Our school customers teach electronics and programming with a car that pupils build themselves. We need a new four-wheel smart car kit with a Wi-Fi camera, for use indoors on dry, level classroom floors.

1. Volume: 5,000 kits a year.
2. It streams live pictures to a phone or laptop, follows a black line and avoids obstacles. Our lessons need an 8051 in a 40-pin socket.
3. Size at most 290 × 180 × 135 mm, wherever the camera points. Mass at most 850 g with cells.
4. The deck carries 300 g of add-on modules anywhere, on M3 screws. The camera carries 20 g more than itself.
5. Fully loaded, it drives at 0.6 m/s on the level, climbs a 10° ramp and turns on the spot. It clears objects 15 mm high.
6. The camera looks 80° to either side, 35° down and 50° up.
7. Power comes from two protected 18650 cells, 18.4 × 68 mm, 7.4 V in series, which schools charge in their own chargers. One charge lasts an hour.
8. Wheels and drive units must swap with those that schools own: output shaft 5.4 mm with two flats 3.7 mm apart, standing 9 mm out of the case, and two 3 mm bolt holes 17.5 mm apart, 20.5 mm behind the shaft.
9. Wheel-speed discs will be sold later. Leave each axle a flatted inner end, and an opening for the disc.
10. A motor plug or cell put in the wrong way round must do no harm.
11. Pupils assemble it with hand tools and don't solder. We supply drive units and circuit boards built.
12. Parts and labour should cost at most €55 without cells.

We mould small plastic parts and pack kits. Our presses take parts up to about 80 mm long, and we have no press or brake for sheet metal.

# The design

**What the wheels must do**

I aim for 730 g, so the loaded car is 0.73 + 0.30 + 0.02 = 1.05 kg, or 10.3 N. A 10° ramp takes 10.3 × sin 10° = 1.8 N, and rolling at 5% of the weight adds 0.5 N. With 65 mm tyres that is 2.3 × 0.0325 = 0.075 N m in all.

Turning on the spot drags the tyres sideways. With axles 112 mm apart, a track of 133 mm and friction of 0.6, each wheel must push at most 0.6 × 2.58 × 56 / 66.7 = 1.3 N, which is 0.042 N m for a second or two.

Two driven wheels would need 0.037 N m each on the ramp. Four need 0.019. A size 130 motor runs best at 0.7 mN m, and through 48.75 : 1 at 65% that gives 0.022 N m. So I drive all four wheels and steer by speed difference, with no steering linkage. The stall torque of 2.7 mN m gives 0.085 N m, twice what the turn takes.

At 7.4 V the bridge and fuses lose about 2.1 V. The wheels then run free at 225 rpm, or 0.77 m/s.

**A plate between the wheels**

A plain rectangular deck above the tyres is simplest. Its underside would lie at about 67 mm. The camera tilted fully up reaches 72 mm above the deck, so the car would stand over 140 mm high and miss the limit of 135. I put the deck's top at 46.4 mm and narrow the plate to 103 mm beside the wheels, which leaves 2.2 mm to each tyre. A tab between the wheels brings back the full width of 142.6 mm.

At 254 mm the plate is too long for our presses. Sheet needs no mould, so a board shop drills and routes it from 2 mm FR4. With only 60 mm of section counted throughout, 3 N at the nose, 86.5 mm beyond the last mount screw, bends it 3 × 86.5³ / (3 × 20,000 × 40) = 0.8 mm. The stress there is 260 / 40 = 6.5 MPa. Acrylic would have to be nearly 4 mm thick to be as stiff. The plate has 45 spare M3 holes for modules, though the controller and router cover some of them.

**Gears folded onto two axes**

A worm would give the ratio in one step, but at about 40% efficiency it leaves 0.7 × 48.75 × 0.4 = 14 mN m, too little for the ramp. I use a crown gear and three spur stages: 8 to 26, 9 to 36, 16 to 28 and 14 to 30 teeth, module 0.5. All the spur stages share a centre distance of 11.25 mm. The crown and third gears run on one 2 × 18 mm steel pin, and the second gear idles on the output shaft.

The largest gear is 18.9 mm across its tips, so the case is 22.8 mm high. The lowest point of the car is the motor mount, 20.4 mm above the floor. On 50 mm wheels even the bare case would clear only 13.6 mm.

There are 20,000 of each gear a year, so all are moulded. PA6 and acetal alternate, so that no two gears of the same material mesh. The shells are ABS, and pegs, two screws and a clear PVC strap hold shells and motor together. The output shaft runs in moulded bores. If the car rocks on two diagonal wheels with all modules above one of them, that wheel carries half the car with its loaded camera, and the modules, 3.7 + 3 = 6.7 N, and skids sideways with 0.6 × 6.7 = 4.0 N. The outer bore then takes (6.7 × 31.8 + 4.0 × 32.5) / 14.25 = 24 N on about 2 × 5.6 mm, or 2.1 MPa. Ball bearings would make that bore last longer, but eight of them go against the cost aim.

The motors lie lengthwise, with their tabs 4.6 mm apart at the car's middle, and this sets the wheelbase. Each gearbox bolts to an aluminium block under the plate. A folded bracket would need a press that we don't have; the block is sawn from 16 × 6 mm bar, drilled and tapped.

The hubs are ABS. Two flats drive each wheel and four small ribs grip them, so it pulls off by hand. The natural rubber tyre is stretched 4% on its seat.

**The camera's two axes**

Two micro servos give pan and tilt. Even with all 50 g of the tilting head at the lens front, tilt takes 0.49 N × 33 mm = 0.016 N m, against 0.05 N m that the servo can hold for long.

The pan servo stands upside down with its horn fixed in the base, so its case turns with the yoke. The yoke is split: two screws close it on the servo's ears and case, and a 0.8 mm slit takes up differences between servos. The tilt horn lies in a pocket of the right arm, and the left arm has a plain pivot. Base, yoke and camera cradle are moulded in PA6. The camera's plate is laser-cut acrylic, since 5,000 flat pieces don't justify a mould.

Pan is ±90°. Tilt goes 42° down, where the lens still clears the front tyres, and 58° up, where the tilt servo stops 1 mm short of the pan servo.

**Electronics and leads**

An 8051 can't carry video, so a USB camera feeds a small router, which talks to the controller over a serial lead. The controller stands above the router on 30 mm brass posts.

A stalled motor takes 0.77 A, and 0.9 A from full cells. The bridge version for 0.6 A is too weak, so I choose the 1 A type, with a resettable fuse for each motor. Servos at stall, router with camera, and logic take 1.4 + 0.45 + 0.25 = 2.1 A at 5 V, which a step-down converter supplies.

One cover stands over both bridges, because a hot chip can burn a finger. It is moulded in PA6, which bears more heat than ABS. Air passes through its 2.5 mm slots and the 3 mm gap under its edge, but fingers don't. Two screws hold it from under the board, and we fit it before packing.

Motor plugs are keyed. The three-way plugs are not, but their pins are arranged so that a reversed one does no harm. A transistor blocks reversed cells. The voltmeter is fed from behind it, since ahead of it reversed cells would put their full 7.4 V on the meter backwards and may spoil it. Cells and voltmeter share a terminal block, and the board names each way, because cell leads in the voltmeter's ways would bypass the main fuse, the transistor and the main switch. A pupil can still misread a name, so the cell leads must get a keyed plug of their own. Motor leads are tied to their motors, so that no pull reaches the solder tabs, and they come up through a lined hole. Servo leads have slack for the sweep.

**Building and repairing it**

We build each gearbox in its outer shell: pin, output shaft, third gear, second gear, motor, crown gear, inner shell. The controller's posts go on the plate before the gearboxes, which would hide the front posts' screws. Sensors, cell holder and voltmeter follow, then gimbal, router, controller, plugs and wheels. The cells go in last. The front one sits partly under the controller, so it is lifted 11 mm and drawn back 5 mm to come out.

**Check against the brief**

- Volume and cost: not costed; parts and labour at 5,000 kits a year have to be priced against the €55. The sheet plates, the sawn mounts, the plain bearings and the bought servos, camera and router serve the aim.
- Functions: the 8051 socket is met. Picture, line following and obstacle avoidance are to be tested; the line sensors look from 24 mm above the floor.
- Size: met, 256 × 159 mm, and 118 mm high at the worst tilt, of 290 × 180 × 135.
- Mass: about 730 g estimated, of 850 allowed, to be weighed.
- Loads: met by calculation, where the deck is free. At the tail the cells add 1 N, 60 mm from the screws, so the plate sees 320 / 40 = 8 MPa there, and FR4 bears over 300 in bending. The tilt servo holds 0.016 N m, of 0.05.
- Speed, ramp and turn: to be tested. I expect about 0.7 m/s, and 0.019 N m of 0.022 on the ramp if the wheels share the load. With all modules at the tail the rear wheels may need up to 0.037, which the motors give only for a short climb. That is about 0.4 A each, over the 0.35 A that a fuse holds, so fuses and motors have to be worked out for the longest ramp.
- Clearance: met, 20.4 mm over objects of 15.
- Camera angles: met, 90° to each side, 42° down and 58° up, for 80°, 35° and 50°.
- Cells: they fit, two of 18.4 × 68 mm in a tray 38.8 × 74 inside. 2.2 Ah / 1.4 A gives about 1.6 hours against one, to be tested.
- Swapping: shaft and bolt holes met in nominal size, 5.4 and 3.7 mm, 9 mm out, and 17.5 mm apart, 20.5 mm behind. Draft thickens the shaft by 0.16 mm toward the case, so schools' wheels have to be tried on it.
- Speed discs: flatted inner ends and plate openings are there; the discs are to be tried.
- Reversed plugs and cells: provided for, also on the voltmeter, once the cell leads have their own keyed plug; to be tested.
- Assembly: met, if we supply the cell holder and voltmeter with their leads soldered on. Pupils use hand tools and one adhesive pad.

Some weak spots stay open. The line sensors stand 1.7 mm ahead of the plate and meet a wall first; they must move back 2 mm. The outer shaft bores are short and will wear. The second gear idles on a shaft of its own material, PA6, and depends on its grease. A loaded endurance run must show how long both last, and whether the bores need bushes. A motor fuse trips at 0.7 A, close below the stall current, so a hot bridge may shut down before it. The chip is then near 150 °C inside and can burn a pupil who touches it, so both bridges have a vented cover that keeps fingers off. How warm the cover gets with all motors stalled has to be measured, and also whether the bridges, which cool less well under it, stay on through an hour of loaded driving with turns. The camera has 0.5 to 0.9 mm of side play, which a spring washer on its pivot must take up. There is no brake; the bridge shorts the motors to stop them.

design.py (build123d, millimetres) builds the pieces and their assembly, and ends with product, the parts list, where each made piece names the folder of its shop programs. Its other words: bodies: what moves as one, the first standing still; joins: how the copies of a body hold; joints: a tree, each at 0 in the pose drawn; couples: gears, screws, belts and cables; rolls: how it runs on the floor; cables: drawn only; order: each copy with the way it comes from, and how far; show: about six seconds of the product at work; along: threaded on before the wire is fixed; carries: the load of its use; yearly: how many are made in a year; spec: the ratings, loads, sizes and flows of such a product; turn: leaves its place by turning; drives: what moves each axis; tools: tool points with their payload. Part 1 of 3:

FILE: design.py
"""Four-wheel-drive WiFi camera car. The nose points to -x, the left side is -y."""

import math

from build123d import *


# Wheels
TYRE_D = 65
WHEEL_W = 26
AXLE_X = 56
AXLE_Z = TYRE_D / 2
RIM_D = 51  # over the flanges
RIM_SEAT_D = 48
RIM_BORE_D = 44.4
RIM_FLANGE = 1.3
TYRE_WALL = 2.8
TYRE_STRETCH = 2  # its beads are so much smaller than their seat
TREAD_DEPTH = 0.8
TREAD_BLOCKS = 44
TREAD_GROOVES = (-5, 0, 5)
SPOKES = 5
SPOKE_T = 3
SPOKE_ROOT_R = 10  # where two spokes meet
SPOKE_TIP_W = 4.5
SPOKE_FACE = (25, 22)  # height of the dished face at the cup and at the rim
CUP_D = 15
CUP_DEPTH = 5
CUP_WALL = 1.8
SOCKET_D = 9
SOCKET_OUT = 3  # beyond the rim's inner face; the rim then runs 1.8 from the motor bolts, and the tyre 2.2 from the plate
SOCKET_DEPTH = 7.8
SOCKET_PLAY = (0.04, 0.2)  # over the shaft's round lands and over its flats
SOCKET_RIB_PITCH, SOCKET_RIB_W = 2.4, 0.5  # two ribs bear on each flat
SOCKET_GRIP = 0.08  # press fit of the ribs: the wheel pulls off with 50 to 70 N
SPOKE_ANGLES = (28, 10, 33, 50)

# Chassis plate
DECK_T = 2
DECK = 46.4  # the plate's top face
BELLY = DECK - DECK_T
NOSE_X, NOSE_Y = 127, 22
BOW = (118.5, 50)  # a point on the arc from nose to wing
WING_X = (92, 103)
PLATE_Y = 71.3
WAIST_Y = 51.5
TAB_X = 18.5
ROUTER_R = 0.6  # inside corners
M3_CLEAR, M2_CLEAR = 3.2, 2.2
MOUNT_HOLE = 3.1  # a close fit on the mounts' screws keeps the wheels straight
WING_HOLES = [(98, 67.5), (105.5, 57.5), (113.5, 48), (6.5, 67.5), (7.5, 47), (14, 34.5), (38, 19)]  # in all four quarters
NOSE_HOLES = [(-120.5, 25), (-103, 28.5), (-95.5, 43.5), (-89, 48), (-75, 19), (-68.5, 21.5), (-69.5, 47.5), (0, 59.5)]  # on both sides
LARGE_HOLES = [(-120.5, 0, 3.2), (-120.5, 9.3, 4.5), (-120.5, -9.3, 4.5), (-97.5, 0, 5), (-38.5, 0, 12)]  # x, y, diameter
SENSOR_WIRE_HOLE = (38.5, 0, 12)
PAN_SCREW_HOLE = 6  # lets a driver reach the pan servo's screw
MOTOR_WIRE_HOLE = (35, 7)  # y, diameter
SERVO_WINDOW = (-87, -7, 13, 24.5)  # x, y, length, width; for an ultrasonic gimbal's SG90
PLATE_SLOTS = [(-113.8, 0, 3.5, 45), (-85, 14.8, 16, 3.5), (-29.5, 0, 3, 25), (99.5, -45, 19, 6)]
SLANT_SLOT = [(-118.5, 28), (-99.5, 46.5), (-99.5, 51), (-118.5, 32.5)]
DISC_SLOT_Y = 24  # crosses for speed discs, which this version doesn't have
DISC_SLOT = ((19.5, 5.5), (6.5, 13))

# Gearbox, about its output shaft (z), with the motor at -x; TT pattern, 1:48
BOX_Y = 30.7  # its inner face, from the car's middle
BOX_W, BOX_T = 22.8, 18.8
BOX_HALF = BOX_T / 2
BOX_NOSE = BOX_W / 2
BOX_WALL = 1.3
BOX_FILLET = BOX_WALL / 2  # in the shells' inside corners
BULKHEAD = 1.6
LAND_W = 5.6  # round each bolt
CORE_OUT = (-23.6, 8.5, 1, 3.2)  # x, y, width and length of the pockets between the lands and the bulkhead
MOTOR_FACE = -25.7
CRADLE_END = -36.6
CRADLE_STEP = 0.8
BARB_X, BARB_L, BARB_W = -32, 3, 5
BARB_PLAY = 0.3  # all round, in the strap's window
LUG_X, LUG_W = 13.8, 5.4
BOLT_X, BOLT_PITCH = -20.5, 17.5
CASE_SCREWS = [(-22.7, 4.8), (-22.7, -4.8)]
PEGS = [(8.6, 8.6), (8.6, -8.6), (-7, 9.6), (-7, -9.6)]
PEG_D = 1.4
SHAFT_D, SHAFT_FLATS, SHAFT_OUT = 5.4, 3.7, 9
SHAFT_CORE, FLAT_L = 2.2, 8.2
RUN = 0.2  # play of moulded running fits
PIN_RUN, IDLER_RUN = 0.1, 0.15  # play of the gears on the steel pin, and of the second gear on the output shaft
PIN_D, PIN_L, PIN_Z = 2, 18, 1.4
LEAD_IN = 0.3  # on bores and shaft ends
MODULE = 0.5
BACKLASH = 0.1
PIN_X = -11.25  # centre distance of all three spur stages
PINION, CROWN = 8, 26  # teeth
STAGES = ((9, 36), (16, 28), (14, 30))  # teeth of pinion and wheel, from the crown gear on
# Teeth: profile shift, addendum and dedendum, in modules. With all play taken up, the spur stages keep contact ratios of 1.14, 1.13 and 1.21
TOOTH_FORMS = {8: (0.4, 0.8, 1.25), 9: (0.4, 0.9, 1.55), 36: (-0.4, 1.25, 1.25), 16: (0.6, 0.95, 1.5), 28: (-0.1, 1.2, 1.25), 14: (0.5, 0.95, 1.45), 30: (0, 1.15, 1.3)}
PINION_X, PINION_L = -16.7, 5  # the motor shaft's end, and how much of the shaft the pinion takes
PINION_FLOOR = 0.8  # stops on the shaft's end, which sets the mesh with the crown gear
CROWN_Z = (5.1, 6.65, 7.65, 12.4)  # underside, tooth roots, tooth tips, top of its pinion
CROWN_R = (6.3, 7.4)
SECOND_Z = (8.5, 11.2, 14.4)  # underside, top of the wheel, top of the pinion
THIRD_Z = (12.5, 14.1, 17.2)  # its wheel passes 0.5 above the motor's pinion
OUTPUT_Z = (14.5, 17.2)
END_PLAY = 0.1  # at each of the three faces in a stack of gears
STRAP_W, STRAP_T, STRAP_TIP = 9, 1.3, -29
STRAP_FLARE = 3  # its legs widen from the web at this angle, at which the mould's halves shut along their edges
MOUNT_W, MOUNT_T, MOUNT_H = 16, 6, 24
MOUNT_PITCH, MOUNT_THREAD, MOUNT_DRILL = 10, 7.5, 9.5
MOTOR_D, MOTOR_FLATS, MOTOR_L, MOTOR_CAP = 20.1, 15.1, 25, 5  # size 130
MOTOR_CORNER = 1.2  # where the can's flats meet its round
MOTOR_BOSS_D, MOTOR_BOSS_H, MOTOR_TAB_Y, MOTOR_TAB_L = 6.1, 1.6, 6.6, 3
TONGUES, TONGUE_Z = (9.2, 6.6), 11  # over both tongues of a flat, and from the motor's face
MOTOR_BACK = MOTOR_FACE - MOTOR_L
CAP_D, CAP_FLATS = MOTOR_D - 0.6, MOTOR_FLATS - 0.6
KNURL_D, KNURL_RIDGES = 2.16, 12
TIE_X, TIE_W, TIE_T = -47, 2.5, 1

# Micro servo, SG90 pattern: the ears' underside on z = 0, the output on the z axis
SERVO_L, SERVO_W = 22.8, 12.2
SERVO_UP, SERVO_DOWN = 6.8, 15.9
SERVO_MID = -5.3
EARS_L, EAR_T, EAR_PITCH = 32.3, 2.5, 27.8
EAR_HOLES = (SERVO_MID - EAR_PITCH / 2, SERVO_MID + EAR_PITCH / 2)
COLLAR_TOP, SPLINE_TOP, HORN_TOP = 10.8, 13.8, 15
SPLINE_D, SPLINE_TEETH = 4.8, 21
HORN_T, HORN_HUB_D, HORN_TIP_D = 1.5, 7.2, 4
CROSS_REACH, ARM_REACH = 10.5, 16
LEAD_EXIT = (6.1, 0, -11.9)
SERVO_SCREW_INSET, SERVO_SINK = 1.7, 0.6

# Gimbal: base and yoke about the pan axis from the deck up, cradle about the tilt axis
PAN_X = -54
BASE_X, BASE_L, BASE_W, BASE_T = -3.5, 37, 33, 2
BASE_PITCH = (31.6, 27.6)
BASE_BOSS_D = 26
BASE_PEGS, BASE_PEG_D = [(0, -14), (0, 14)], 2  # locate it on the plate
HORN_SEAT, HORN_FLOOR = 3.4, 1.2
SCREW_BOSS_D, SCREW_BOSS_T = 6, 2.8  # between each horn and its screw's head
EAR_Z = HORN_SEAT + HORN_TOP - EAR_T / 2
JAW_Y, JAW_WALL, JAW_R = SERVO_W / 2, 1.8, 3.1
JAW_SLIT = 0.8  # the screws draw it in until the halves grip the servo, whose case may be 11.8 to 12.4 wide
JAW_SCREWS = (-24.4, 13.8)
SHELF_X, SHELF_T, SHELF_SLOPE = (-16.5, 9), 2, 3  # a driver passes both its ends, down to the base's screws
SHELF_TOP = EAR_Z + JAW_R + 0.5
ARM_Y, ARM_T, ARM_R = 16.5, 2.5, 5  # the cradle has 0.9 of side play, and 0.5 with the narrowest servo
TILT_X, TILT_Z = -29, 35
ARM_BACK = [(9, 26), (2, 28.5), (-11.5, 38.5)]  # the arm's upper edge
HORN_POCKET = 1.2
PIVOT_D, PIVOT_L = 3.9, 2.4
TILT_EAR_Y = ARM_Y + HORN_POCKET - HORN_TOP
EAR_POST_Y, EAR_POST_W = TILT_EAR_Y - 2.75, 5.6
PILOT_D = 1.5  # for 2 mm tapping screws
CRADLE_X, CRADLE_T, CRADLE_W, CRADLE_R = -6.2, 2.6, 37, 5
CRADLE_FRONT = CRADLE_X - CRADLE_T
LUG_Y, LUG_T, LUG_R = -14.8, 1.6, 3.7
CLIP_W, CLIP_T, CLIP_BARB = 14, 1.4, 0.8
CLIP_Z = 16  # the clips' inner faces, from the lens axis
CLIP_WINDOW = (16, 2)
CLIP_TAPER = 5  # of the clips' sides, beside which the mould's halves shut
LENS_Z = 14
CAMERA_W, CAMERA_T, CAMERA_PITCH, CAMERA_POST = 32, 1.2, 28, 6
CAMERA_SOCKET = (8.3, -12)  # for the USB lead
CAMERA_PLATE_W, CAMERA_PLATE_T, CAMERA_PLATE_R = 35, 2, 4
CLIP_NOTCH = (CLIP_W + 0.4, CAMERA_PLATE_W / 2 - CLIP_Z + 0.15)  # width, depth
CLIP_CATCH = CRADLE_FRONT - CAMERA_PLATE_T - 0.25
PAN_RANGE, TILT_RANGE = (-90, 90), (-42, 58)  # looking down, the lens clears the front tyres at every pan angle; looking up, the tilt servo stays 1 mm off the pan servo

# Controller board; its parts are placed from the car's middle
BOARD_T = 1.6
POST_L, POST_FLATS = 30, 4.6
CONTROLLER_X, CONTROLLER_W = (-27, 83), 99
CONTROLLER_TOP = DECK + POST_L + BOARD_T
POSTS = [(x, y) for x in (-14.5, 79) for y in (-45.5, 45.5)]
WIRE_SLOT = (-20.5, -29, 3.5, 24)
PITCH = 2.54
HEADER_H, PLUG_H = 2.5, 14
FINE_PITCH, FINE_HEADER_H, FINE_PIN = 2, 2, 0.5  # the single jumpers are of the 2 mm series, so that none changes places with a motor's plug
JUMPER_TOP = 8.5  # above the board
KEY_T, KEY_H = 0.8, 6  # wall of a motor's header, and rib of its plug
CHIP_TOP = 8.4  # in its socket
CONTACT_GAP = 0.6  # a socket's spring contact grips a 0.64 pin
HAND_PARTS = {  # reference: kind, x, y, turn
    "U1": ("Microcontroller", 34, 10, 0),
    "U2": ("Motor driver", 10.6, -23, 0),
    "U3": ("Motor driver", 10.6, -39.2, 0),
    "U4": ("Comparator", 37.7, -39.2, 0),
    "DS1": ("Display", -8.3, 24, -90),
    "BZ1": ("Buzzer", -9.2, 1.7, 90),
    "SW1": ("Push switch", 58.2, 33.8, 0),
    "SW2": ("Push switch", 47.6, 33.8, 0),
    "RV1": ("Trimmer", 50.5, -29, 0),
    "RV2": ("Trimmer", 59.5, -29, 0),
    "RV3": ("Trimmer", 68.5, -29, 0),
    "RV4": ("Trimmer", 77.5, -29, 0),
    "RV5": ("Trimmer", 67.3, 35.4, 0),
    "J2": ("Keyed header", -14.2, -19.5, 90),
    "J3": ("Keyed header", -14.2, -25.8, 90),
    "J4": ("Keyed header", -14.2, -32.1, 90),
    "J5": ("Keyed header", -14.2, -38.4, 90),
    "J6": ("Header 1x3", 15, -47.5, 0),
    "J7": ("Header 1x3", 28, -47.5, 0),
    "J8": ("Header 1x3", 40, -47.5, 0),
    "J9": ("Header 1x3", 50.5, -47.5, 0),
    "J10": ("Header 1x3", -19, 17.5, 90),
    "J11": ("Header 1x3", 32, 39.5, 0),
    "J12": ("Header 1x3", 52, -20, 0),
    "J13": ("Power socket", -22, 38, 90),
    "J14": ("Header 2x8", 18.8, -7.5, 0),
    "J15": ("Header 2x5", 46.5, -8.5, 0),
    "J16": ("Header 2x5", 38.4, -28.5, 0),
    "J17": ("Header 1x2", 4.5, 12.9, 90),
    "J18": ("Header 1x2", 35.1, 31.5, -90),
    "J19": ("Header 1x2", 39.5, 31.5, -90),
    "J20": ("Header 1x2", 72.5, -44, 90),
}
PIN_GRIDS = {  # kind: pins along, rows, pitch along, pitch of the rows, hole
    "Microcontroller": (20, 2, PITCH, 6 * PITCH, 0.8),
    "Motor driver": (8, 2, PITCH, 3 * PITCH, 0.8),
    "Comparator": (7, 2, PITCH, 3 * PITCH, 0.8),
    "Display": (6, 2, PITCH, 4 * PITCH, 0.8),
    "Buzzer": (2, 1, 7.6, 0, 1),
    "Push switch": (3, 2, 2.5, 5, 0.9),
    "Power socket": (2, 1, 2.5, 0, 1),
    "Keyed header": (2, 1, PITCH, 0, 1),
    "Header 1x2": (2, 1, FINE_PITCH, 0, 0.8),
    "Header 1x3": (3, 1, PITCH, 0, 1),
    "Header 2x5": (5, 2, PITCH, PITCH, 1),
    "Header 2x8": (8, 2, PITCH, PITCH, 1),
}
TRIMMER_PINS = [(-2.5, 2.5), (0, -2.5), (2.5, 2.5)]
TERMINAL_AT, TERMINAL_PITCH = (63, 44.6), 3.5
MOTOR_HEADERS = ("J5", "J3", "J4", "J2")  # in the order of the wheels
THREE_WAY_HEADERS = ("J6", "J7", "J8", "J9", "J10", "J11", "J12")
JUMPER_BANKS, SINGLE_JUMPERS = ("J14", "J15", "J16"), ("J17", "J18", "J19", "J20")
JUMPER_HEADERS = JUMPER_BANKS + SINGLE_JUMPERS
COVER_AT, COVER_ROOM, COVER_WALL = (10.6, -31.1), (26, 27), 1.2  # over both motor drivers; it passes between U3 and the plug on J6
COVER_TOP, COVER_GAP = 12.2, 3  # above the board; air comes in under its edge, and fingers don't
COVER_VENT, COVER_VENT_PITCH = (9, 2.5), (4.5, 16.2)
COVER_BOSSES = (-6, 6)  # between the two drivers
COVER_SCREWS = [(COVER_AT[0] + x, COVER_AT[1]) for x in COVER_BOSSES]

# Infrared sensor boards, about their screw
SENSOR_X, SENSOR_W = (-7.2, 7.8), 15
SENSOR_POST = 10
DIODE_X, DIODE_Y, DIODE_Z = -5.3, 3.75, 3
SENSOR_HEADER_X = 5.5
OBSTACLE_AT = (-89.5, 41.5)
LINE_AT = (-120.5, 19)

# Router, cells and voltmeter
ROUTER_AT, ROUTER_W, ROUTER_H = (0.5, 5.5), 57, 18
PAD_W, PAD_T = 40, 3
USB_PORT, POWER_PORT = (9, 9), (12, 13)  # along the rear and the right wall, and height
HOLDER_AT = (100.5, -3.5)
HOLDER_L, HOLDER_W, HOLDER_H, HOLDER_FLOOR, HOLDER_END = 77, 41, 20, 2.2, 1.5  # for two 18650 cells
HOLDER_HOLES = [(-18, 0), (18, 0)]  # between the cells, so that no screw lies under one
HOLDER_LEAD_Y, HOLDER_LEAD_Z = 15.5, 3.5  # where its leads leave the right end
CELL_D, CELL_L, CELL_Y = 18.4, 68, 10  # 18650 with its protection circuit
SADDLE_H = 0.8  # two ribs that the cells lie on
CELL_Z = HOLDER_FLOOR + SADDLE_H + CELL_D / 2
CELL_PLUS = HOLDER_L / 2 - HOLDER_END - 1.1
METER_AT, METER_PITCH, METER_POST, METER_T = (103.5, 43), 27.4, 10, 1

CRADLE_END_FACE = Plane((CRADLE_END, 0, BOX_HALF), z_dir=(1, 0, 0.05))  # drafted
UP = (Align.CENTER, Align.CENTER, Align.MIN)
DOWN = (Align.CENTER, Align.CENTER, Align.MAX)
CORNERS = [(-1, -1), (-1, 1), (1, -1), (1, 1)]  # front left, front right, rear left, rear right
MOUNT_SCREWS = [(u * (AXLE_X + BOLT_X + k * MOUNT_PITCH / 2), v * (BOX_Y - MOUNT_T / 2)) for u, v in CORNERS for k in (-1, 1)]
BASE_SCREWS = [(PAN_X + BASE_X + u * BASE_PITCH[0] / 2, v * BASE_PITCH[1] / 2) for u, v in CORNERS]
SERVO_SCREWS = [(SERVO_MID + u * (SERVO_L / 2 - SERVO_SCREW_INSET), v * (SERVO_W / 2 - SERVO_SCREW_INSET), -SERVO_DOWN) for u, v in CORNERS]
SENSOR_POSTS = [(x, side * y) for x, y in (OBSTACLE_AT, LINE_AT) for side in (-1, 1)]
HOLDER_SCREWS = [(HOLDER_AT[0] - y, HOLDER_AT[1] + x) for x, y in HOLDER_HOLES]
METER_POSTS = [(METER_AT[0] + k * METER_PITCH / 2, METER_AT[1]) for k in (-1, 1)]
BOLTS = [(BOLT_X, k * BOLT_PITCH / 2) for k in (-1, 1)]


def tan(degrees):
    return math.tan(math.radians(degrees))


def polar(radius, degrees):
    return radius * math.cos(math.radians(degrees)), radius * math.sin(math.radians(degrees))


def boss(diameter, height, draft=0.5):
    """A drafted round boss on z = 0; the diameter is that of its free end."""
    return Solid.make_cone(diameter / 2 + height * tan(draft), diameter / 2, height)


def core_pin(diameter, height):
    """A moulded hole on z = 0 that widens upward from this diameter."""
    return Solid.make_cone(diameter / 2, diameter / 2 + height * tan(0.5), height)


def lead_in(diameter):
    """The chamfer of a bore whose mouth lies on z = 0 and opens upward."""
    return Solid.make_cone(diameter / 2 + LEAD_IN, diameter / 2 - LEAD_IN, 2 * LEAD_IN, Plane((0, 0, 0), z_dir=(0, 0, -1)))


# ---------------------------------------------------------------- chassis plate


def plate_holes():
    """x, y and diameter of each drilled hole."""
    m3 = [(u * x, v * y) for x, y in WING_HOLES for u, v in CORNERS] + [(x, v * y) for x, y in NOSE_HOLES for v in (-1, 1)]
    m3 += POSTS + SENSOR_POSTS + HOLDER_SCREWS
    m2 = BASE_SCREWS + [(PAN_X + x, y) for x, y in BASE_PEGS] + METER_POSTS + [(SERVO_WINDOW[0], SERVO_WINDOW[1] + k * (EAR_PITCH + 0.6) / 2) for k in (-1, 1)]
    wires = [(0, k * MOTOR_WIRE_HOLE[0], MOTOR_WIRE_HOLE[1]) for k in (-1, 1)]
    mounts = [(*p, MOUNT_HOLE) for p in MOUNT_SCREWS]
    return [(*p, M3_CLEAR) for p in m3] + [(*p, M2_CLEAR) for p in m2] + LARGE_HOLES + wires + mounts + [SENSOR_WIRE_HOLE, (PAN_X, 0, PAN_SCREW_HOLE)]


def plate_outline():
    """All that is routed: the outline, windows and slots."""
    with BuildSketch() as outline:
        with BuildLine():
            Polyline((NOSE_X, NOSE_Y), (NOSE_X, 0), (0, 0), (0, PLATE_Y), (TAB_X, PLATE_Y), (TAB_X, WAIST_Y), (WING_X[0], WAIST_Y), (WING_X[0], PLATE_Y), (WING_X[1], PLATE_Y))
            ThreePointArc((WING_X[1], PLATE_Y), BOW, (NOSE_X, NOSE_Y))
        make_face()
        mirror(about=Plane.YZ)
        Polygon(*SLANT_SLOT, align=None, mode=Mode.SUBTRACT)
        with Locations((-AXLE_X, DISC_SLOT_Y), (AXLE_X, DISC_SLOT_Y)):
            for length, width in DISC_SLOT:
                Rectangle(length, width, mode=Mode.SUBTRACT)
        mirror(about=Plane.XZ)
        for x, y, length, width in (SERVO_WINDOW, *PLATE_SLOTS):
            with Locations((x, y)):
                Rectangle(length, width, mode=Mode.SUBTRACT)
        fillet(outline.vertices().filter_by(lambda v: abs(v.X) < NOSE_X - 1), ROUTER_R)
    return outline.sketch


def make_chassis_plate():
    with BuildPart() as plate:
        with BuildSketch():
            add(plate_outline())
            for size in {d for _, _, d in plate_holes()}:
                with Locations(*[(x, y) for x, y, d in plate_holes() if d == size]):
                    Circle(size / 2, mode=Mode.SUBTRACT)
        extrude(amount=DECK_T, dir=(0, 0, 1))
    return plate.part


def make_grommet():
    """For a 12 mm hole in a 2 mm panel, whose top face lies on z = 0."""
    with BuildPart() as grommet:
        with Locations((0, 0, 1), (0, 0, -DECK_T - 1)):
            Cylinder(8, 2)
        fillet(grommet.edges().filter_by(GeomType.CIRCLE), 0.8)
        Cylinder(SENSOR_WIRE_HOLE[2] / 2, DECK_T, align=DOWN)
        Cylinder(4, 10, mode=Mode.SUBTRACT)
    return grommet.part


def make_wire_bush():
    """Lines the motor leads' hole. It is slit, so it goes in after their plugs have passed."""
    seat = MOTOR_WIRE_HOLE[1] / 2
    with BuildPart() as bush:
        with BuildSketch(Plane.XZ):
            Polygon((seat - 0.8, -DECK_T - 1.4), (seat - 0.3, -DECK_T - 1.4), (seat + 0.4, -DECK_T - 0.1), (seat, -DECK_T - 0.1), (seat, 0), (seat + 0.7, 0), (seat + 0.7, 0.6), (seat - 0.4, 0.6),
                    (seat - 0.8, 0.2), align=None)
        revolve(axis=Axis.Z)
        with Locations((0, seat)):
            Box(1.2, seat, 10, mode=Mode.SUBTRACT)
    return bush.part


# ---------------------------------------------------------------- wheels


def flatted(diameter, flats):
    with BuildSketch() as section:
        Circle(diameter / 2)
        Rectangle(diameter + 1, flats, mode=Mode.INTERSECT)
    return section.sketch


def socket_section(grow):
    """Takes the TT shaft, 5.4 with two flats 3.7 apart; grow widens it all round, for draft and lead-in."""
    with BuildSketch() as section:
        add(flatted(SHAFT_D + SOCKET_PLAY[0] + 2 * grow, SHAFT_FLATS + SOCKET_PLAY[1] + 2 * grow))
        with GridLocations(SOCKET_RIB_PITCH, SHAFT_FLATS - SOCKET_GRIP + 2 * grow + 1, 2, 2):
            Rectangle(SOCKET_RIB_W - min(2 * grow, 0.2), 1, mode=Mode.SUBTRACT)
    return section.sketch


def spoke_window(grow):
    """The opening between two spokes, along +x."""
    outer, half = RIM_D / 2, 180 / SPOKES
    corner = polar(outer, half - math.degrees(math.asin(SPOKE_TIP_W / 2 / outer)))
    with BuildSketch() as window:
        Polygon((SPOKE_ROOT_R - grow, 0), (corner[0] - grow, -corner[1]), (TYRE_D / 2, -corner[1]), (TYRE_D / 2, corner[1]), (corner[0] - grow, corner[1]), align=None)
        fillet(window.vertices().sort_by(Axis.X)[0], 3.5)
    return window.sketch


def make_wheel_hub():
    seat, bore, cup = RIM_SEAT_D / 2, RIM_BORE_D / 2, CUP_D / 2
    high, low = SPOKE_FACE
    floor, wall = high - CUP_DEPTH, CUP_WALL
    with BuildPart() as window:
        for z, grow in ((low - SPOKE_T - 1, 0), (high + 1, 0.6)):
            with BuildSketch(Plane.XY.offset(z)):
                add(spoke_window(grow))
        loft()
    with BuildPart() as rib:  # behind each spoke
        with BuildSketch(Plane.YZ.offset(3.5)):
            Polygon((-0.5, 5), (0.5, 5), (0.75, high - 2), (-0.75, high - 2), align=None)
        extrude(amount=bore - 3.2)
        with BuildSketch(Plane.XZ):
            Polygon((3, 5), (bore + 1, low - SPOKE_T - 2), (bore + 1, low - 1), (cup + 1, high - 2.5), (cup + 1, floor - 1), (3, floor - 1), align=None)
        extrude(amount=2, both=True, mode=Mode.INTERSECT)
    with BuildPart() as socket:
        draft = SOCKET_DEPTH * tan(0.5)
        for z, grow in ((0, draft + 0.4), (0.6, draft), (SOCKET_DEPTH, 0)):
            with BuildSketch(Plane.XY.offset(z - SOCKET_OUT)):
                add(socket_section(grow))
        loft(ruled=True)
    with BuildPart() as hub:
        with BuildSketch(Plane.XZ) as dish:  # socket, centre cup and dished spokes
            Polygon((0, -SOCKET_OUT), (SOCKET_D / 2, -SOCKET_OUT), (SOCKET_D / 2 + 0.3, floor - wall), (cup + wall - 0.3, floor - wall), (cup + wall, high - SPOKE_T), (seat - 0.8, low - SPOKE_T),
                    (seat - 0.8, low), (cup + wall, high), (cup, high), (cup - 0.4, floor), (0, floor), align=None)
            fillet(dish.vertices().filter_by(lambda v: cup - 0.5 < v.X < cup + 0.1), 0.7)
        revolve(axis=Axis.Z)
        with PolarLocations(0, SPOKES, 180 / SPOKES):
            add(window.part, mode=Mode.SUBTRACT)
        with BuildSketch(Plane.XZ):  # rim, with a stepped lip
            Polygon((bore + 0.4, 0), (RIM_D / 2, 0), (RIM_D / 2, RIM_FLANGE - 0.1), (seat, RIM_FLANGE), (seat, WHEEL_W - RIM_FLANGE), (RIM_D / 2, WHEEL_W - RIM_FLANGE + 0.1), (RIM_D / 2, WHEEL_W - 0.3),
                    (RIM_D / 2 - 0.3, WHEEL_W), (seat - 0.4, WHEEL_W), (seat - 0.6, WHEEL_W - 1), (bore + 0.2, WHEEL_W - 1.4), (bore, low - SPOKE_T), align=None)
        revolve(axis=Axis.Z)
        with PolarLocations(0, SPOKES):
            add(rib.part)
        add(socket.part, mode=Mode.SUBTRACT)
        with Locations((0, 0, SOCKET_DEPTH - SOCKET_OUT)):
            add(boss(3.1, floor - wall - SOCKET_DEPTH + SOCKET_OUT), mode=Mode.SUBTRACT)  # cored beyond the shaft's end
    return hub.part


def tyre_section(inset, bead):
    """The tyre's outside, or a skin that lies inset below it, down to the radius of its bead."""
    crown, side = TYRE_D / 2 - inset, WHEEL_W / 2 - inset
    with BuildSketch() as section:
        with BuildLine():
            Polyline((crown - 1.3, side), (bead, side), (bead, -side), (crown - 1.3, -side))
            ThreePointArc((crown - 1.3, -side), (crown, 0), (crown - 1.3, side))
        make_face()
        fillet(section.vertices().filter_by(lambda v: v.X > crown - 2), 4 - inset)
    return section.sketch


def tyre_room():
    """The hollow inside."""
    return tyre_section(TYRE_WALL, RIM_SEAT_D / 2 - TYRE_STRETCH)


def make_tyre():
    crown, side, groove = TYRE_D / 2, WHEEL_W / 2, TREAD_GROOVES[-1]
    with BuildPart() as shoulder:  # a groove across each shoulder
        with BuildSketch(Plane.XZ):
            with BuildLine():
                Polyline((crown - 3.6, side + 0.2), (crown + 1, side + 0.2), (crown + 1, groove), (crown - TREAD_DEPTH - 0.1, groove), (crown - 1.4, side - 3.6))
                RadiusArc((crown - 1.4, side - 3.6), (crown - 3.6, side + 0.2), -6)
            make_face()
        extrude(amount=0.6, both=True)
    with BuildPart() as sipes:
        with Locations(Rot(0, 0, 0), Rot(180, 0, 0)):
            with Locations((0, -1.4, 0)):
                add(shoulder.part)
            with Locations(Location((crown - TREAD_DEPTH, 1.4, groove / 2), (35, 0, 0))):  # slanted across the middle ribs
                Box(2, 1, groove + 0.9, align=(Align.MIN, Align.CENTER, Align.CENTER))
    with BuildPart() as tyre:
        with BuildSketch(Plane.XZ):
            add(tyre_section(0, (RIM_SEAT_D - TYRE_STRETCH) / 2))
            add(tyre_room(), mode=Mode.SUBTRACT)
            with Locations(*[(crown, z) for z in TREAD_GROOVES]):  # grooves all round
                Rectangle(2 * TREAD_DEPTH + 0.6, 1.3, mode=Mode.SUBTRACT)
            with Locations((RIM_SEAT_D / 2, side), (RIM_SEAT_D / 2, -side)):  # room for the rim's flanges
                Rectangle(RIM_D - RIM_SEAT_D + 0.2, 2 * RIM_FLANGE + 0.1, mode=Mode.SUBTRACT)
        revolve(axis=Axis.Z)
        with PolarLocations(0, TREAD_BLOCKS, 180 / TREAD_BLOCKS):
            add(sipes.part, mode=Mode.SUBTRACT)
    return tyre.part


# ---------------------------------------------------------------- gearbox


def tooth_angle(teeth, radius):
    """Half the angle that an involute tooth takes up at a radius, at 20 degrees of pressure angle."""
    pitch_r, pressure, shift = MODULE * teeth / 2, math.radians(20), TOOTH_FORMS[teeth][0]
    local = math.acos(min(pitch_r * math.cos(pressure) / radius, 1))
    thick = MODULE * (math.pi / 2 + 2 * shift * math.tan(pressure)) - BACKLASH / 2
    return thick / 2 / pitch_r + math.tan(pressure) - pressure - math.tan(local) + local


def gear(teeth, gap_on_x=False):
    """An involute outline with a tooth, or else a gap, on +x."""
    pitch_r, (shift, addendum, dedendum) = MODULE * teeth / 2, TOOTH_FORMS[teeth]
    root, tip = pitch_r + MODULE * (shift - dedendum), pitch_r + MODULE * (shift + addendum)
    foot = max(root, pitch_r * math.cos(math.radians(20)))
    radii = (root, foot, (foot + tip) / 2, tip)
    with BuildSketch() as outline:
        with BuildLine():
            for k in range(teeth):
                middle = (k + gap_on_x / 2) * 360 / teeth
                rise, fall = ([polar(r, middle + way * math.degrees(tooth_angle(teeth, r))) for r in radii] for way in (-1, 1))
                for flank in (rise, fall):
                    ThreePointArc(*flank[1:])
                    if foot > root:
                        Line(*flank[:2])
                Line(rise[-1], fall[-1])
                Line(fall[0], polar(root, middle + 360 / teeth - math.degrees(tooth_angle(teeth, root))))
        make_face()
    return outline.sketch


def make_motor_pinion():
    with BuildPart() as pinion:
        extrude(gear(PINION, gap_on_x=True), PINION_L + PINION_FLOOR)
        Cylinder(PIN_D / 2 - 0.02, PINION_L, align=UP, mode=Mode.SUBTRACT)  # pressed on the knurl of the motor's shaft
        with Locations(Rot(180, 0, 0)):
            add(lead_in(PIN_D - 0.04), mode=Mode.SUBTRACT)
    return pinion.part


def crown_tooth_section(radius):
    """A face gear's tooth where the motor pinion rolls on it at this radius."""
    rolling = radius * PINION / CROWN
    slope = math.tan(math.acos(MODULE * PINION / 2 * math.cos(math.radians(20)) / rolling))
    half = math.pi * radius / CROWN - rolling * tooth_angle(PINION, rolling) - BACKLASH / 2
    root, tip = ((half + (BOX_HALF - z - rolling) * slope, z) for z in CROWN_Z[1:3])
    with BuildSketch(Plane.YZ.offset(radius)) as section:
        Polygon((-root[0], root[1] - 0.2), (root[0], root[1] - 0.2), root, tip, (-tip[0], tip[1]), (-root[0], root[1]), align=None)
    return section.sketch


def make_crown_gear():
    bottom, roots, _, top = CROWN_Z
    tooth = loft([crown_tooth_section(r) for r in CROWN_R])
    with BuildPart() as crown:
        with Locations((0, 0, bottom)):
            Cylinder(CROWN_R[1] + 0.1, roots - bottom, align=UP)
        with PolarLocations(0, CROWN):
            add(tooth)
        with BuildSketch(Plane.XY.offset(roots)):
            add(gear(STAGES[0][0], gap_on_x=True))
        extrude(amount=top - roots)
        Cylinder((PIN_D + PIN_RUN) / 2, top, align=UP, mode=Mode.SUBTRACT)
        with Locations((0, 0, top)):
            add(lead_in(PIN_D + PIN_RUN), mode=Mode.SUBTRACT)
    return crown.part


def compound_gear(wheel, pinion, heights, bores):
    """wheel, pinion: their teeth; bores: the diameters at the underside and at the top."""
    bottom, step, top = heights
    with BuildPart() as both:
        with BuildSketch(Plane.XY.offset(bottom)):
            add(gear(wheel))
        extrude(amount=step - bottom)
        with BuildSketch(Plane.XY.offset(step)):
            add(gear(pinion, gap_on_x=True))
        extrude(amount=top - step)
        with BuildSketch(Plane.XZ):
            Polygon((0, bottom), (bores[0] / 2, bottom), (bores[1] / 2, top - LEAD_IN), (bores[1] / 2 + LEAD_IN, top), (0, top), align=None)
        revolve(axis=Axis.Z, mode=Mode.SUBTRACT)
    return both.part


def make_second_gear():
    """Idles on the output shaft, whose draft its bore follows."""
    return compound_gear(STAGES[0][1], STAGES[1][0], SECOND_Z, [shaft_diameter(z) + IDLER_RUN for z in (SECOND_Z[0], SECOND_Z[2] - LEAD_IN)])


def make_third_gear():
    return compound_gear(STAGES[1][1], STAGES[2][0], THIRD_Z, [PIN_D + PIN_RUN] * 2)


def shaft_diameter(z):
    """The output shaft is drafted both ways from its gear, and has the TT pattern's size at the wheel's end."""
    from_gear = max(z - OUTPUT_Z[1], OUTPUT_Z[0] - z, 0)
    return SHAFT_D + 2 * (BOX_T + SHAFT_OUT - OUTPUT_Z[1] - from_gear) * tan(0.5)


def make_output_shaft():
    ends = (-SHAFT_OUT, BOX_T + SHAFT_OUT)
    with BuildPart() as flats:  # for the wheel, and for a speed disc at the inner end
        with BuildSketch(Plane.YZ):
            with Locations((0, 0, 0), Rot(0, 180, 0)):
                Polygon((SHAFT_FLATS / 2, 0), (SHAFT_D, 0), (SHAFT_D, FLAT_L), (SHAFT_FLATS / 2 + FLAT_L * tan(0.5), FLAT_L), align=None)
        extrude(amount=SHAFT_D, both=True)
    with BuildPart() as shaft:
        with BuildSketch(Plane.XZ):
            Polygon((0, ends[0]), *[(shaft_diameter(z) / 2, z) for z in (ends[0], *OUTPUT_Z, ends[1])], (0, ends[1]), align=None)
        revolve(axis=Axis.Z)
        with Locations((0, 0, ends[0]), Location((0, 0, ends[1]), (180, 0, 0))):
            add(flats.part, mode=Mode.SUBTRACT)
        chamfer(shaft.edges().group_by(Axis.Z)[0] + shaft.edges().group_by(Axis.Z)[-1], LEAD_IN)
        with BuildSketch(Plane.XY.offset(OUTPUT_Z[0])):
            add(gear(STAGES[2][1]))
        extrude(amount=OUTPUT_Z[1] - OUTPUT_Z[0])
        with Locations((0, 0, ends[0]), Location((0, 0, ends[1]), (180, 0, 0))):  # cored from both ends
            add(boss(SHAFT_CORE - 0.3, BOX_HALF + SHAFT_OUT - 0.8), mode=Mode.SUBTRACT)
    return shaft.part


def can_section(diameter, flats, corner):
    """Of the motor's can, and of the cradle round it."""
    with BuildSketch() as section:
        add(flatted(diameter, flats))
        fillet(section.vertices().filter_by(lambda v: abs(v.Y) > flats / 4), corner)
    return section.sketch


def gearbox_plan(inset, back):
    with BuildSketch() as plan:
        with Locations((back, 0)):
            Rectangle(BOX_NOSE - inset - back, BOX_W - 2 * inset, align=(Align.MIN, Align.CENTER))
        fillet(plan.vertices().group_by(Axis.X)[-1], 5 - inset)
    return plan.sketch


def gearbox_shell():
    """What both shells share: the outer face lies on z = 0, the rim at half the gearbox's thickness."""
    rim = Plane.XY.offset(BOX_HALF)
    with BuildPart() as room:  # for the gears, between the bosses
        with BuildSketch(rim):
            add(gearbox_plan(BOX_WALL, MOTOR_FACE + BULKHEAD))
            with Locations((BOLT_X + LAND_W / 2, -BOX_W / 2), (BOLT_X + LAND_W / 2, BOX_W / 2)):  # lands for the bolts
                RectangleRounded(2 * LAND_W, BOX_W - BOLT_PITCH + LAND_W, LAND_W / 2 - 0.1, align=(Align.MAX, Align.CENTER), mode=Mode.SUBTRACT)
            for places, size in ((CASE_SCREWS, 4), (PEGS, 3.4)):
                with Locations(*places):
                    Circle(size / 2, mode=Mode.SUBTRACT)
            offset(amount=-BOX_FILLET - 0.2)  # in and out again, which rounds each corner between wall and boss
            offset(amount=BOX_FILLET + 0.2)
        extrude(amount=BOX_WALL - BOX_HALF, taper=0.6)
        fillet(room.edges().group_by(Axis.Z)[0], BOX_FILLET)
    with BuildPart() as can:  # for the motor, up to the bulkhead's drafted face
        with BuildSketch(Plane.YZ.offset(MOTOR_FACE + 1)):
            with Locations((0, BOX_HALF)):
                add(can_section(MOTOR_D + 0.1, MOTOR_FLATS + 0.1, MOTOR_CORNER))
        extrude(amount=-MOTOR_L)
        split(bisect_by=Plane((MOTOR_FACE, 0, BOX_HALF - MOTOR_FLATS / 2), z_dir=(-1, 0, 0.01)))
        fillet(can.faces().sort_by(Axis.X)[-1].edges(), BOX_FILLET)
    with BuildPart() as shell:
        with BuildSketch(rim):
            add(gearbox_plan(0, MOTOR_FACE))
        extrude(amount=-BOX_HALF, taper=0.6)
        with BuildSketch(Plane.YZ.offset(MOTOR_FACE + 0.2)):  # cradle for the motor's can
            with Locations((0, BOX_HALF)):
                add(can_section(BOX_W - 0.25, BOX_T - 2 * CRADLE_STEP, MOTOR_CORNER + BOX_WALL))
                Rectangle(BOX_W + 1, BOX_T, align=(Align.CENTER, Align.MIN), mode=Mode.SUBTRACT)
        extrude(amount=CRADLE_END - MOTOR_FACE - 1)
        split(bisect_by=CRADLE_END_FACE)
        add([room.part, can.part], mode=Mode.SUBTRACT)
        x, y, width, length = CORE_OUT
        with BuildSketch(rim):
            with Locations((x, -y), (x, y)):
                SlotOverall(length, width, rotation=90)
        extrude(amount=BOX_WALL + BOX_FILLET - BOX_HALF, taper=0.6, mode=Mode.SUBTRACT)
        with BuildSketch(Plane.XZ):  # barb for the strap
            Polygon((BARB_X, CRADLE_STEP), (BARB_X - BARB_L, CRADLE_STEP), (BARB_X - 0.6, 0), (BARB_X, 0), align=None)
        extrude(amount=BARB_W / 2, both=True)
        with BuildSketch(rim):  # front lug
            with Locations((LUG_X - 0.4, 0)):
                RectangleRounded(LUG_W + 0.8, LUG_W, 1)
            with Locations((LUG_X, 0)):
                Circle(1.4, mode=Mode.SUBTRACT)
        extrude(amount=-BOX_WALL)
        with Locations(*BOLTS):
            add(core_pin(3.1, BOX_HALF), mode=Mode.SUBTRACT)
        with Locations((MOTOR_FACE, 0, BOX_HALF)):  # centres the motor's boss
            Cylinder(MOTOR_BOSS_D / 2 + 0.05, 2 * BULKHEAD + 0.2, rotation=(0, 90, 0), mode=Mode.SUBTRACT)
    return shell.part


def make_inner_shell():
    with BuildPart() as bearing:  # also the rest for the second gear; open where the crown gear passes
        with Locations((0, 0, BOX_WALL)):
            add(boss(7.7, SECOND_Z[0] - END_PLAY - BOX_WALL, 0.6))
        with BuildSketch(Plane.XZ):
            Polygon((-5, CROWN_Z[0] - 0.4), (-1.3, CROWN_Z[0] - 0.4), (-1.2, BOX_HALF), (-5, BOX_HALF), align=None)
        extrude(amount=5, both=True, mode=Mode.SUBTRACT)
    with BuildPart() as shell:
        add([gearbox_shell(), bearing.part])
        add(core_pin(shaft_diameter(0) + RUN, BOX_HALF), mode=Mode.SUBTRACT)
        with Locations((PIN_X, 0, BOX_WALL)):  # takes the pin's free end, and is the rest for the crown gear
            add(boss(4, CROWN_Z[0] - END_PLAY - BOX_WALL, 1))
        with Locations((PIN_X, 0, PIN_Z - END_PLAY)):
            Cylinder(PIN_D / 2 + 0.02, BOX_HALF, align=UP, mode=Mode.SUBTRACT)
        for x, top, bore in ((0, SECOND_Z[0], shaft_diameter(SECOND_Z[0]) + RUN), (PIN_X, CROWN_Z[0], PIN_D + 0.04)):
            with Locations((x, 0, top - END_PLAY)):
                add(lead_in(bore), mode=Mode.SUBTRACT)
        with Locations(*[(x, y, BOX_HALF) for x, y in PEGS]):
            Cone(PEG_D / 2, PEG_D / 2 - 0.15, 1.5, align=UP)
        with Locations(*CASE_SCREWS):
            add(core_pin(1.2, BOX_HALF), mode=Mode.SUBTRACT)
    return shell.part


def make_outer_shell():
    with BuildPart() as shell:
        add(gearbox_shell())
        Cylinder(4.5, 0.8, align=DOWN)  # ring round the shaft
        with Locations((PIN_X, 0)):  # locating peg, which also holds the pin's seat
            Cone(1.9, 2, 1.6, align=DOWN)
        with Locations((0, 0, BOX_WALL), (PIN_X, 0, BOX_WALL)):  # thrust faces
            Cylinder(3.8, BOX_T - OUTPUT_Z[1] - END_PLAY - BOX_WALL, align=UP)
        Cylinder((shaft_diameter(OUTPUT_Z[1]) + RUN) / 2, BOX_HALF, mode=Mode.SUBTRACT)
        with Locations((PIN_X, 0, BOX_T - PIN_Z - PIN_L)):  # the pin is pressed in, down to this floor
            Cylinder(PIN_D / 2 - 0.015, BOX_HALF, align=UP, mode=Mode.SUBTRACT)
        for x, bore in ((0, shaft_diameter(OUTPUT_Z[1]) + RUN), (PIN_X, PIN_D - 0.03)):
            with Locations((x, 0, BOX_T - OUTPUT_Z[1] - END_PLAY)):
                add(lead_in(bore), mode=Mode.SUBTRACT)
        with Locations(*[(x, y, BOX_HALF) for x, y in PEGS]):
            Cylinder(PEG_D / 2 + 0.03, 2, align=DOWN, mode=Mode.SUBTRACT)
            add(lead_in(PEG_D + 0.06), mode=Mode.SUBTRACT)
        with Locations(*CASE_SCREWS):
            add(core_pin(1.85, BOX_HALF), mode=Mode.SUBTRACT)
    return shell.part


def strap_gap(x):
    """Between the strap's legs, which lie on the cradles and close in toward the web."""
    return BOX_T - 2 * CRADLE_STEP + 2 * (x - CRADLE_END) * tan(0.6)


def strap_width(x):
    return STRAP_W + 2 * (x - MOTOR_BACK) * tan(STRAP_FLARE)


def make_motor_strap():
    back = MOTOR_BACK - STRAP_T
    with BuildPart() as strap:
        for x in (back, STRAP_TIP):
            with BuildSketch(Plane.YZ.offset(x)):
                Rectangle(strap_width(x), strap_gap(x) + 2 * STRAP_T)
        loft()
        fillet(strap.faces().sort_by(Axis.X)[0].edges().filter_by(Axis.Y), STRAP_T + 0.7)
        with BuildSketch(Plane.XZ) as room:
            Polygon((MOTOR_BACK, -strap_gap(MOTOR_BACK) / 2), (0, -strap_gap(0) / 2), (0, strap_gap(0) / 2), (MOTOR_BACK, strap_gap(MOTOR_BACK) / 2), align=None)
            fillet(room.vertices().group_by(Axis.X)[0], 0.7)
        extrude(amount=STRAP_W, both=True, mode=Mode.SUBTRACT)
        with Locations((back, 0, 0)):
            Cylinder(MOTOR_BOSS_D / 2 + 0.1, 4, rotation=(0, 90, 0), mode=Mode.SUBTRACT)
        with Locations((BARB_X - BARB_L / 2, 0, 0)):  # windows for the barbs
            Box(BARB_L + 2 * BARB_PLAY, BARB_W + 2 * BARB_PLAY, 2 * BOX_T, mode=Mode.SUBTRACT)
    return strap.part


def make_cable_tie():
    """Drawn tight round the motor's cap, its strap and its two leads, so that no pull reaches the solder tabs."""
    front = TIE_X + TIE_W / 2
    radius, corner = CAP_D / 2, (strap_width(front) / 2, strap_gap(front) / 2 + STRAP_T)
    leaves = polar(radius, math.degrees(math.atan2(corner[1], corner[0]) - math.acos(radius / math.hypot(*corner))))
    with BuildSketch() as bundle:
        with BuildLine():
            Polyline(leaves, corner, (0, corner[1]), (0, 0), (radius, 0))
            RadiusArc((radius, 0), leaves, -radius)
        make_face()
        mirror(about=Plane.YZ)
        mirror(about=Plane.XZ)
    with BuildPart() as tie:
        with BuildSketch(Plane.YZ.offset(front)):
            offset(bundle.sketch, TIE_T)
            add(bundle.sketch, mode=Mode.SUBTRACT)
        extrude(amount=-TIE_W)
        with Locations((TIE_X, 0, -corner[1] - 0.1)):  # head
            Box(4.7, 5, 3.6, align=DOWN)
    return tie.part


MOUNT_BOLTS_Z = [AXLE_Z - BELLY + k * BOLT_PITCH / 2 for k in (-1, 1)]


def make_motor_mount():
    """Hangs under the plate, its top face on z = 0."""
    with BuildPart() as mount:
        Box(MOUNT_W, MOUNT_T, MOUNT_H, align=DOWN)
        with GridLocations(MOUNT_PITCH, 0, 2, 1):
            Hole(1.5, MOUNT_THREAD)  # M3
            Hole(1.25, MOUNT_DRILL)
        with Locations(*[(0, 0, z) for z in MOUNT_BOLTS_Z]):
            Cylinder(M3_CLEAR / 2, MOUNT_T, rotation=(90, 0, 0), mode=Mode.SUBTRACT)
    return mount.part


def make_motor():
    """Front face on z = 0, the can below."""
    with BuildSketch() as slits:  # two punched tongues on each flat hold the magnets
        with Locations((0, -TONGUE_Z)):
            RectangleRounded(*TONGUES, 0.6)
            RectangleRounded(TONGUES[0] - 0.6, TONGUES[1] - 0.6, 0.3, mode=Mode.SUBTRACT)
            Rectangle(2.6, TONGUES[1], mode=Mode.SUBTRACT)
    with BuildPart() as motor:
        extrude(can_section(MOTOR_D, MOTOR_FLATS, MOTOR_CORNER), MOTOR_CAP - MOTOR_L)
        fillet(motor.faces().sort_by(Axis.Z)[-1].edges(), 0.9)
        for side in (-1, 1):
            with BuildSketch(Plane.XZ.offset(side * MOTOR_FLATS / 2)):
                add(slits.sketch)
            extrude(amount=0.4, both=True, mode=Mode.SUBTRACT)
        Cylinder(MOTOR_BOSS_D / 2, MOTOR_BOSS_H, align=UP)
        Cylinder(PIN_D / 2 + 0.02, 6, mode=Mode.SUBTRACT)
    return motor.part


def make_motor_cap():
    with BuildPart() as cap:
        with BuildSketch(Plane.XY.offset(-MOTOR_L)):
            add(flatted(CAP_D, CAP_FLATS))
        extrude(amount=MOTOR_CAP)
        with Locations((0, 0, -MOTOR_L)):
            Cylinder(MOTOR_BOSS_D / 2, MOTOR_BOSS_H, align=DOWN)
            with GridLocations(2 * MOTOR_TAB_Y, 0, 2, 1):  # solder tabs
                Box(0.4, 2, MOTOR_TAB_L, align=DOWN)
    return cap.part


def make_motor_shaft():
    with BuildPart() as shaft:
        with Locations((0, 0, PINION_X - MOTOR_FACE)):
            Cylinder(PIN_D / 2, PINION_X - MOTOR_FACE + 2.9, align=DOWN)
        chamfer(shaft.edges().group_by(Axis.Z)[-1], LEAD_IN)
        with BuildSketch(Plane.XY.offset(PINION_X - MOTOR_FACE - 0.5)):  # straight knurl, which bites into the pinion
            Polygon(*[polar((KNURL_D, PIN_D - 0.1)[k % 2] / 2, 180 * k / KNURL_RIDGES) for k in range(2 * KNURL_RIDGES)], align=None)
        extrude(amount=1 - PINION_L)
    return shaft.part


def make_gear_pin():
    """Stands in the outer shell, and is shut in by the inner one."""
    with BuildPart() as pin:
        Cylinder(PIN_D / 2, PIN_L, align=UP)
        chamfer(pin.edges().filter_by(GeomType.CIRCLE), LEAD_IN)
    return pin.part


# ---------------------------------------------------------------- gimbal


def make_servo_case():
    with BuildPart() as case:
        with Locations((SERVO_MID, 0, -SERVO_DOWN)):
            Box(SERVO_L, SERVO_W, SERVO_UP + SERVO_DOWN, align=UP)
        fillet(case.edges().filter_by(Axis.Z), 0.6)
        for z in (3.6, -10.2):  # seams of lid, middle and floor
            with BuildSketch(Plane.XY.offset(z)):
                with Locations((SERVO_MID, 0)):
                    Rectangle(SERVO_L + 1, SERVO_W + 1)
                    Rectangle(SERVO_L - 0.5, SERVO_W - 0.5, mode=Mode.SUBTRACT)
            extrude(amount=0.25, mode=Mode.SUBTRACT)
        with BuildSketch():
            with Locations((SERVO_MID, 0)):
                RectangleRounded(EARS_L, SERVO_W, 1)
            with Locations(*[(x, 0) for x in EAR_HOLES]):
                Circle(M2_CLEAR / 2, mode=Mode.SUBTRACT)
        extrude(amount=EAR_T)
        with BuildSketch(Plane.XY.offset(SERVO_UP)):  # covers of the output gear and its neighbour
            Circle(5.8)
            with Locations((-6.6, 0)):
                Circle(2.8)
        extrude(amount=COLLAR_TOP - SERVO_UP)
        with Locations((0, 0, COLLAR_TOP)):
            Hole(SPLINE_D / 2 + 0.05, 4)
        with Locations(*SERVO_SCREWS):  # the heads of the case's screws lie sunk
            Cylinder(1.1, SERVO_SINK, align=UP, mode=Mode.SUBTRACT)
        with Locations(LEAD_EXIT):
            Box(3, 4, 1.7, mode=Mode.SUBTRACT)
    return case.part


def make_servo_screws():
    """The heads of the four screws that shut the servo's case."""
    with BuildPart() as heads:
        with Locations(*SERVO_SCREWS):
            Cylinder(1, SERVO_SINK, align=UP)
            add(cross_recess(1.2, 0.4), rotation=(180, 0, 0), mode=Mode.SUBTRACT)
    return heads.part


def spline():
    with BuildSketch() as teeth:
        Polygon(*[polar(SPLINE_D / 2 - 0.2 * (k % 2), 180 * k / SPLINE_TEETH) for k in range(2 * SPLINE_TEETH)], align=None)
    return teeth.sketch


def make_servo_output():
    with BuildPart() as output:
        with Locations((0, 0, COLLAR_TOP)):
            Cylinder(SPLINE_D / 2, 3.95, align=DOWN)
        with BuildSketch(Plane.XY.offset(COLLAR_TOP)):
            add(spline())
        extrude(amount=SPLINE_TOP - COLLAR_TOP)
        with Locations((0, 0, SPLINE_TOP)):
            Hole(1, 4.5)
    return output.part


def horn_outline(angles, reach, play=0.0):
    tip, root = HORN_TIP_D / 2 + play, HORN_TIP_D / 2 + 0.6 + play
    with BuildSketch() as outline:
        Circle(HORN_HUB_D / 2 + play)
        with Locations(*[Rot(0, 0, a) for a in angles]):
            Polygon((0, -root), (reach - HORN_TIP_D / 2, -tip), (reach - HORN_TIP_D / 2, tip), (0, root), align=None)
            with Locations((reach - HORN_TIP_D / 2, 0)):
                Circle(tip)
    return outline.sketch


def horn(angles, reach):
    with BuildPart() as body:
        with BuildSketch(Plane.XY.offset(HORN_TOP)):
            add(horn_outline(angles, reach))
            with Locations(*[polar(r, a) for a in angles for r in (7.5, 10.5, 13.5) if r < reach - 2]):
                Circle(0.6, mode=Mode.SUBTRACT)
        extrude(amount=-HORN_T)
        with Locations((0, 0, COLLAR_TOP + 0.5)):
            Cylinder(HORN_HUB_D / 2, HORN_TOP - COLLAR_TOP - 0.5, align=UP)
        extrude(spline(), SPLINE_TOP, mode=Mode.SUBTRACT)
        Cylinder(M2_CLEAR / 2, HORN_TOP, align=UP, mode=Mode.SUBTRACT)
    return body.part

def make_cross_horn():
    return horn((0, 90, 180, 270), CROSS_REACH)


def make_arm_horn():
    return horn((-90,), ARM_REACH)


def make_gimbal_base():
    with BuildPart() as base:
        with BuildSketch():
            with Locations((BASE_X, 0)):
                RectangleRounded(BASE_L, BASE_W, 2)
                with GridLocations(*BASE_PITCH, 2, 2):
                    Circle(M2_CLEAR / 2, mode=Mode.SUBTRACT)
        extrude(amount=BASE_T)
        with Locations((0, 0, BASE_T)):
            add(boss(BASE_BOSS_D - 0.5, HORN_SEAT + HORN_T - BASE_T, 5))
        fillet(base.faces().sort_by(Axis.Z)[-1].edges(), 0.6)
        add(boss(BASE_BOSS_D - 4.5, HORN_SEAT - HORN_FLOOR, 5), mode=Mode.SUBTRACT)  # cored from below
        with Locations((0, 0, HORN_SEAT)):
            Cylinder(SCREW_BOSS_D / 2, SCREW_BOSS_T, align=DOWN)
        with BuildSketch(Plane.XY.offset(HORN_SEAT)):  # the horn's arms lie in this pocket and carry the torque
            add(horn_outline((0, 90, 180, 270), CROSS_REACH, 0.08))
        extrude(amount=HORN_T, mode=Mode.SUBTRACT)
        Hole(M2_CLEAR / 2)
        with Locations(*[Location((x, y, 0), (180, 0, 0)) for x, y in BASE_PEGS]):
            add(boss(BASE_PEG_D, DECK_T - 0.2))
        chamfer(base.edges().group_by(Axis.Z)[0], LEAD_IN)
    return base.part


def shelf_top(y):
    return SHELF_TOP + (y - JAW_Y - JAW_WALL) * tan(SHELF_SLOPE)


def yoke_half():
    """The right half: two jaws for the pan servo's ears, a shelf, and the arm that carries the tilt axis."""
    front, rear = JAW_SCREWS
    foot = shelf_top(ARM_Y) - SHELF_T
    with BuildPart() as half:
        with BuildSketch(Plane.XZ.offset(-JAW_Y)):
            with Locations(((front + rear) / 2, EAR_Z)):
                SlotCenterToCenter(rear - front, 2 * (SHELF_TOP - EAR_Z))
        extrude(amount=-JAW_WALL)
        with BuildSketch(Plane.XZ.offset(-JAW_Y)):
            with Locations(((front + rear) / 2, EAR_Z)):
                SlotCenterToCenter(rear - front, 2 * JAW_R)
            with Locations((SERVO_MID, EAR_Z)):
                Rectangle(EARS_L + 0.3, EAR_T + 0.2, mode=Mode.SUBTRACT)
                Rectangle(SERVO_L + 0.3, 3 * JAW_R, mode=Mode.SUBTRACT)
        extrude(amount=JAW_Y - JAW_SLIT / 2, taper=0.6)
        for y, narrow in ((JAW_Y + JAW_WALL, 0), (ARM_Y, 0.15)):
            with BuildSketch(Plane.XZ.offset(-y)):
                with Locations((sum(SHELF_X) / 2, shelf_top(y))):
                    Rectangle(SHELF_X[1] - SHELF_X[0] + 0.3 - 2 * narrow, SHELF_T, align=(Align.CENTER, Align.MAX))
        loft()
        with BuildSketch(Plane.XZ.offset(-ARM_Y)) as arm:
            top, chin = ((TILT_X + u, TILT_Z + v) for u, v in (polar(ARM_R, 85), polar(ARM_R, 235)))
            with BuildLine():
                Polyline(chin, (SHELF_X[0], foot + 4), (SHELF_X[0], foot), (SHELF_X[1], foot), *ARM_BACK, top)
                ThreePointArc(top, (TILT_X - ARM_R, TILT_Z), chin)
            make_face()
            fillet(arm.vertices().filter_by(lambda v: v.X > SHELF_X[0] + 1 and v.Y > foot + 1), 3)
        extrude(amount=ARM_T, dir=(0, 1, 0))
    return half.part


def make_right_yoke():
    with BuildPart() as yoke:
        add(yoke_half())
        with BuildSketch(Plane.XZ.offset(-ARM_Y)):
            with Locations((TILT_X, TILT_Z)):
                Circle(SCREW_BOSS_D / 2)
        extrude(amount=-HORN_POCKET - SCREW_BOSS_T)
        with BuildSketch(Plane.XZ.offset(-ARM_Y)):  # the tilt horn lies in this pocket and carries the torque
            with Locations((TILT_X, TILT_Z)):
                add(horn_outline((0,), ARM_REACH, 0.08))
        extrude(amount=-HORN_POCKET, mode=Mode.SUBTRACT)
        with BuildSketch(Plane.XZ):
            with Locations((TILT_X, TILT_Z)):
                Circle(M2_CLEAR / 2)
            with Locations(*[(x, EAR_Z) for x in JAW_SCREWS]):
                Circle(PILOT_D / 2)
        extrude(amount=-ARM_Y - HORN_POCKET - SCREW_BOSS_T, mode=Mode.SUBTRACT)
    return yoke.part


def make_left_yoke():
    with BuildPart() as yoke:
        add(yoke_half())
        mirror(about=Plane.XZ, mode=Mode.REPLACE)
        with BuildSketch(Plane.XZ.offset(ARM_Y)):  # pivot for the cradle
            with Locations((TILT_X, TILT_Z)):
                Circle(PIVOT_D / 2)
        extrude(amount=-PIVOT_L)
        chamfer(yoke.faces().filter_by(Plane.XZ).filter_by(lambda f: abs(f.center().Y + ARM_Y - PIVOT_L) < 0.01).edges(), 0.3)
        with BuildSketch(Plane.XZ):
            with Locations((TILT_X, TILT_Z)):
                Circle(0.8)
            with Locations(*[(x, EAR_Z) for x in JAW_SCREWS]):
                Circle(M2_CLEAR / 2)
        extrude(amount=ARM_Y + ARM_T, mode=Mode.SUBTRACT)
    return yoke.part
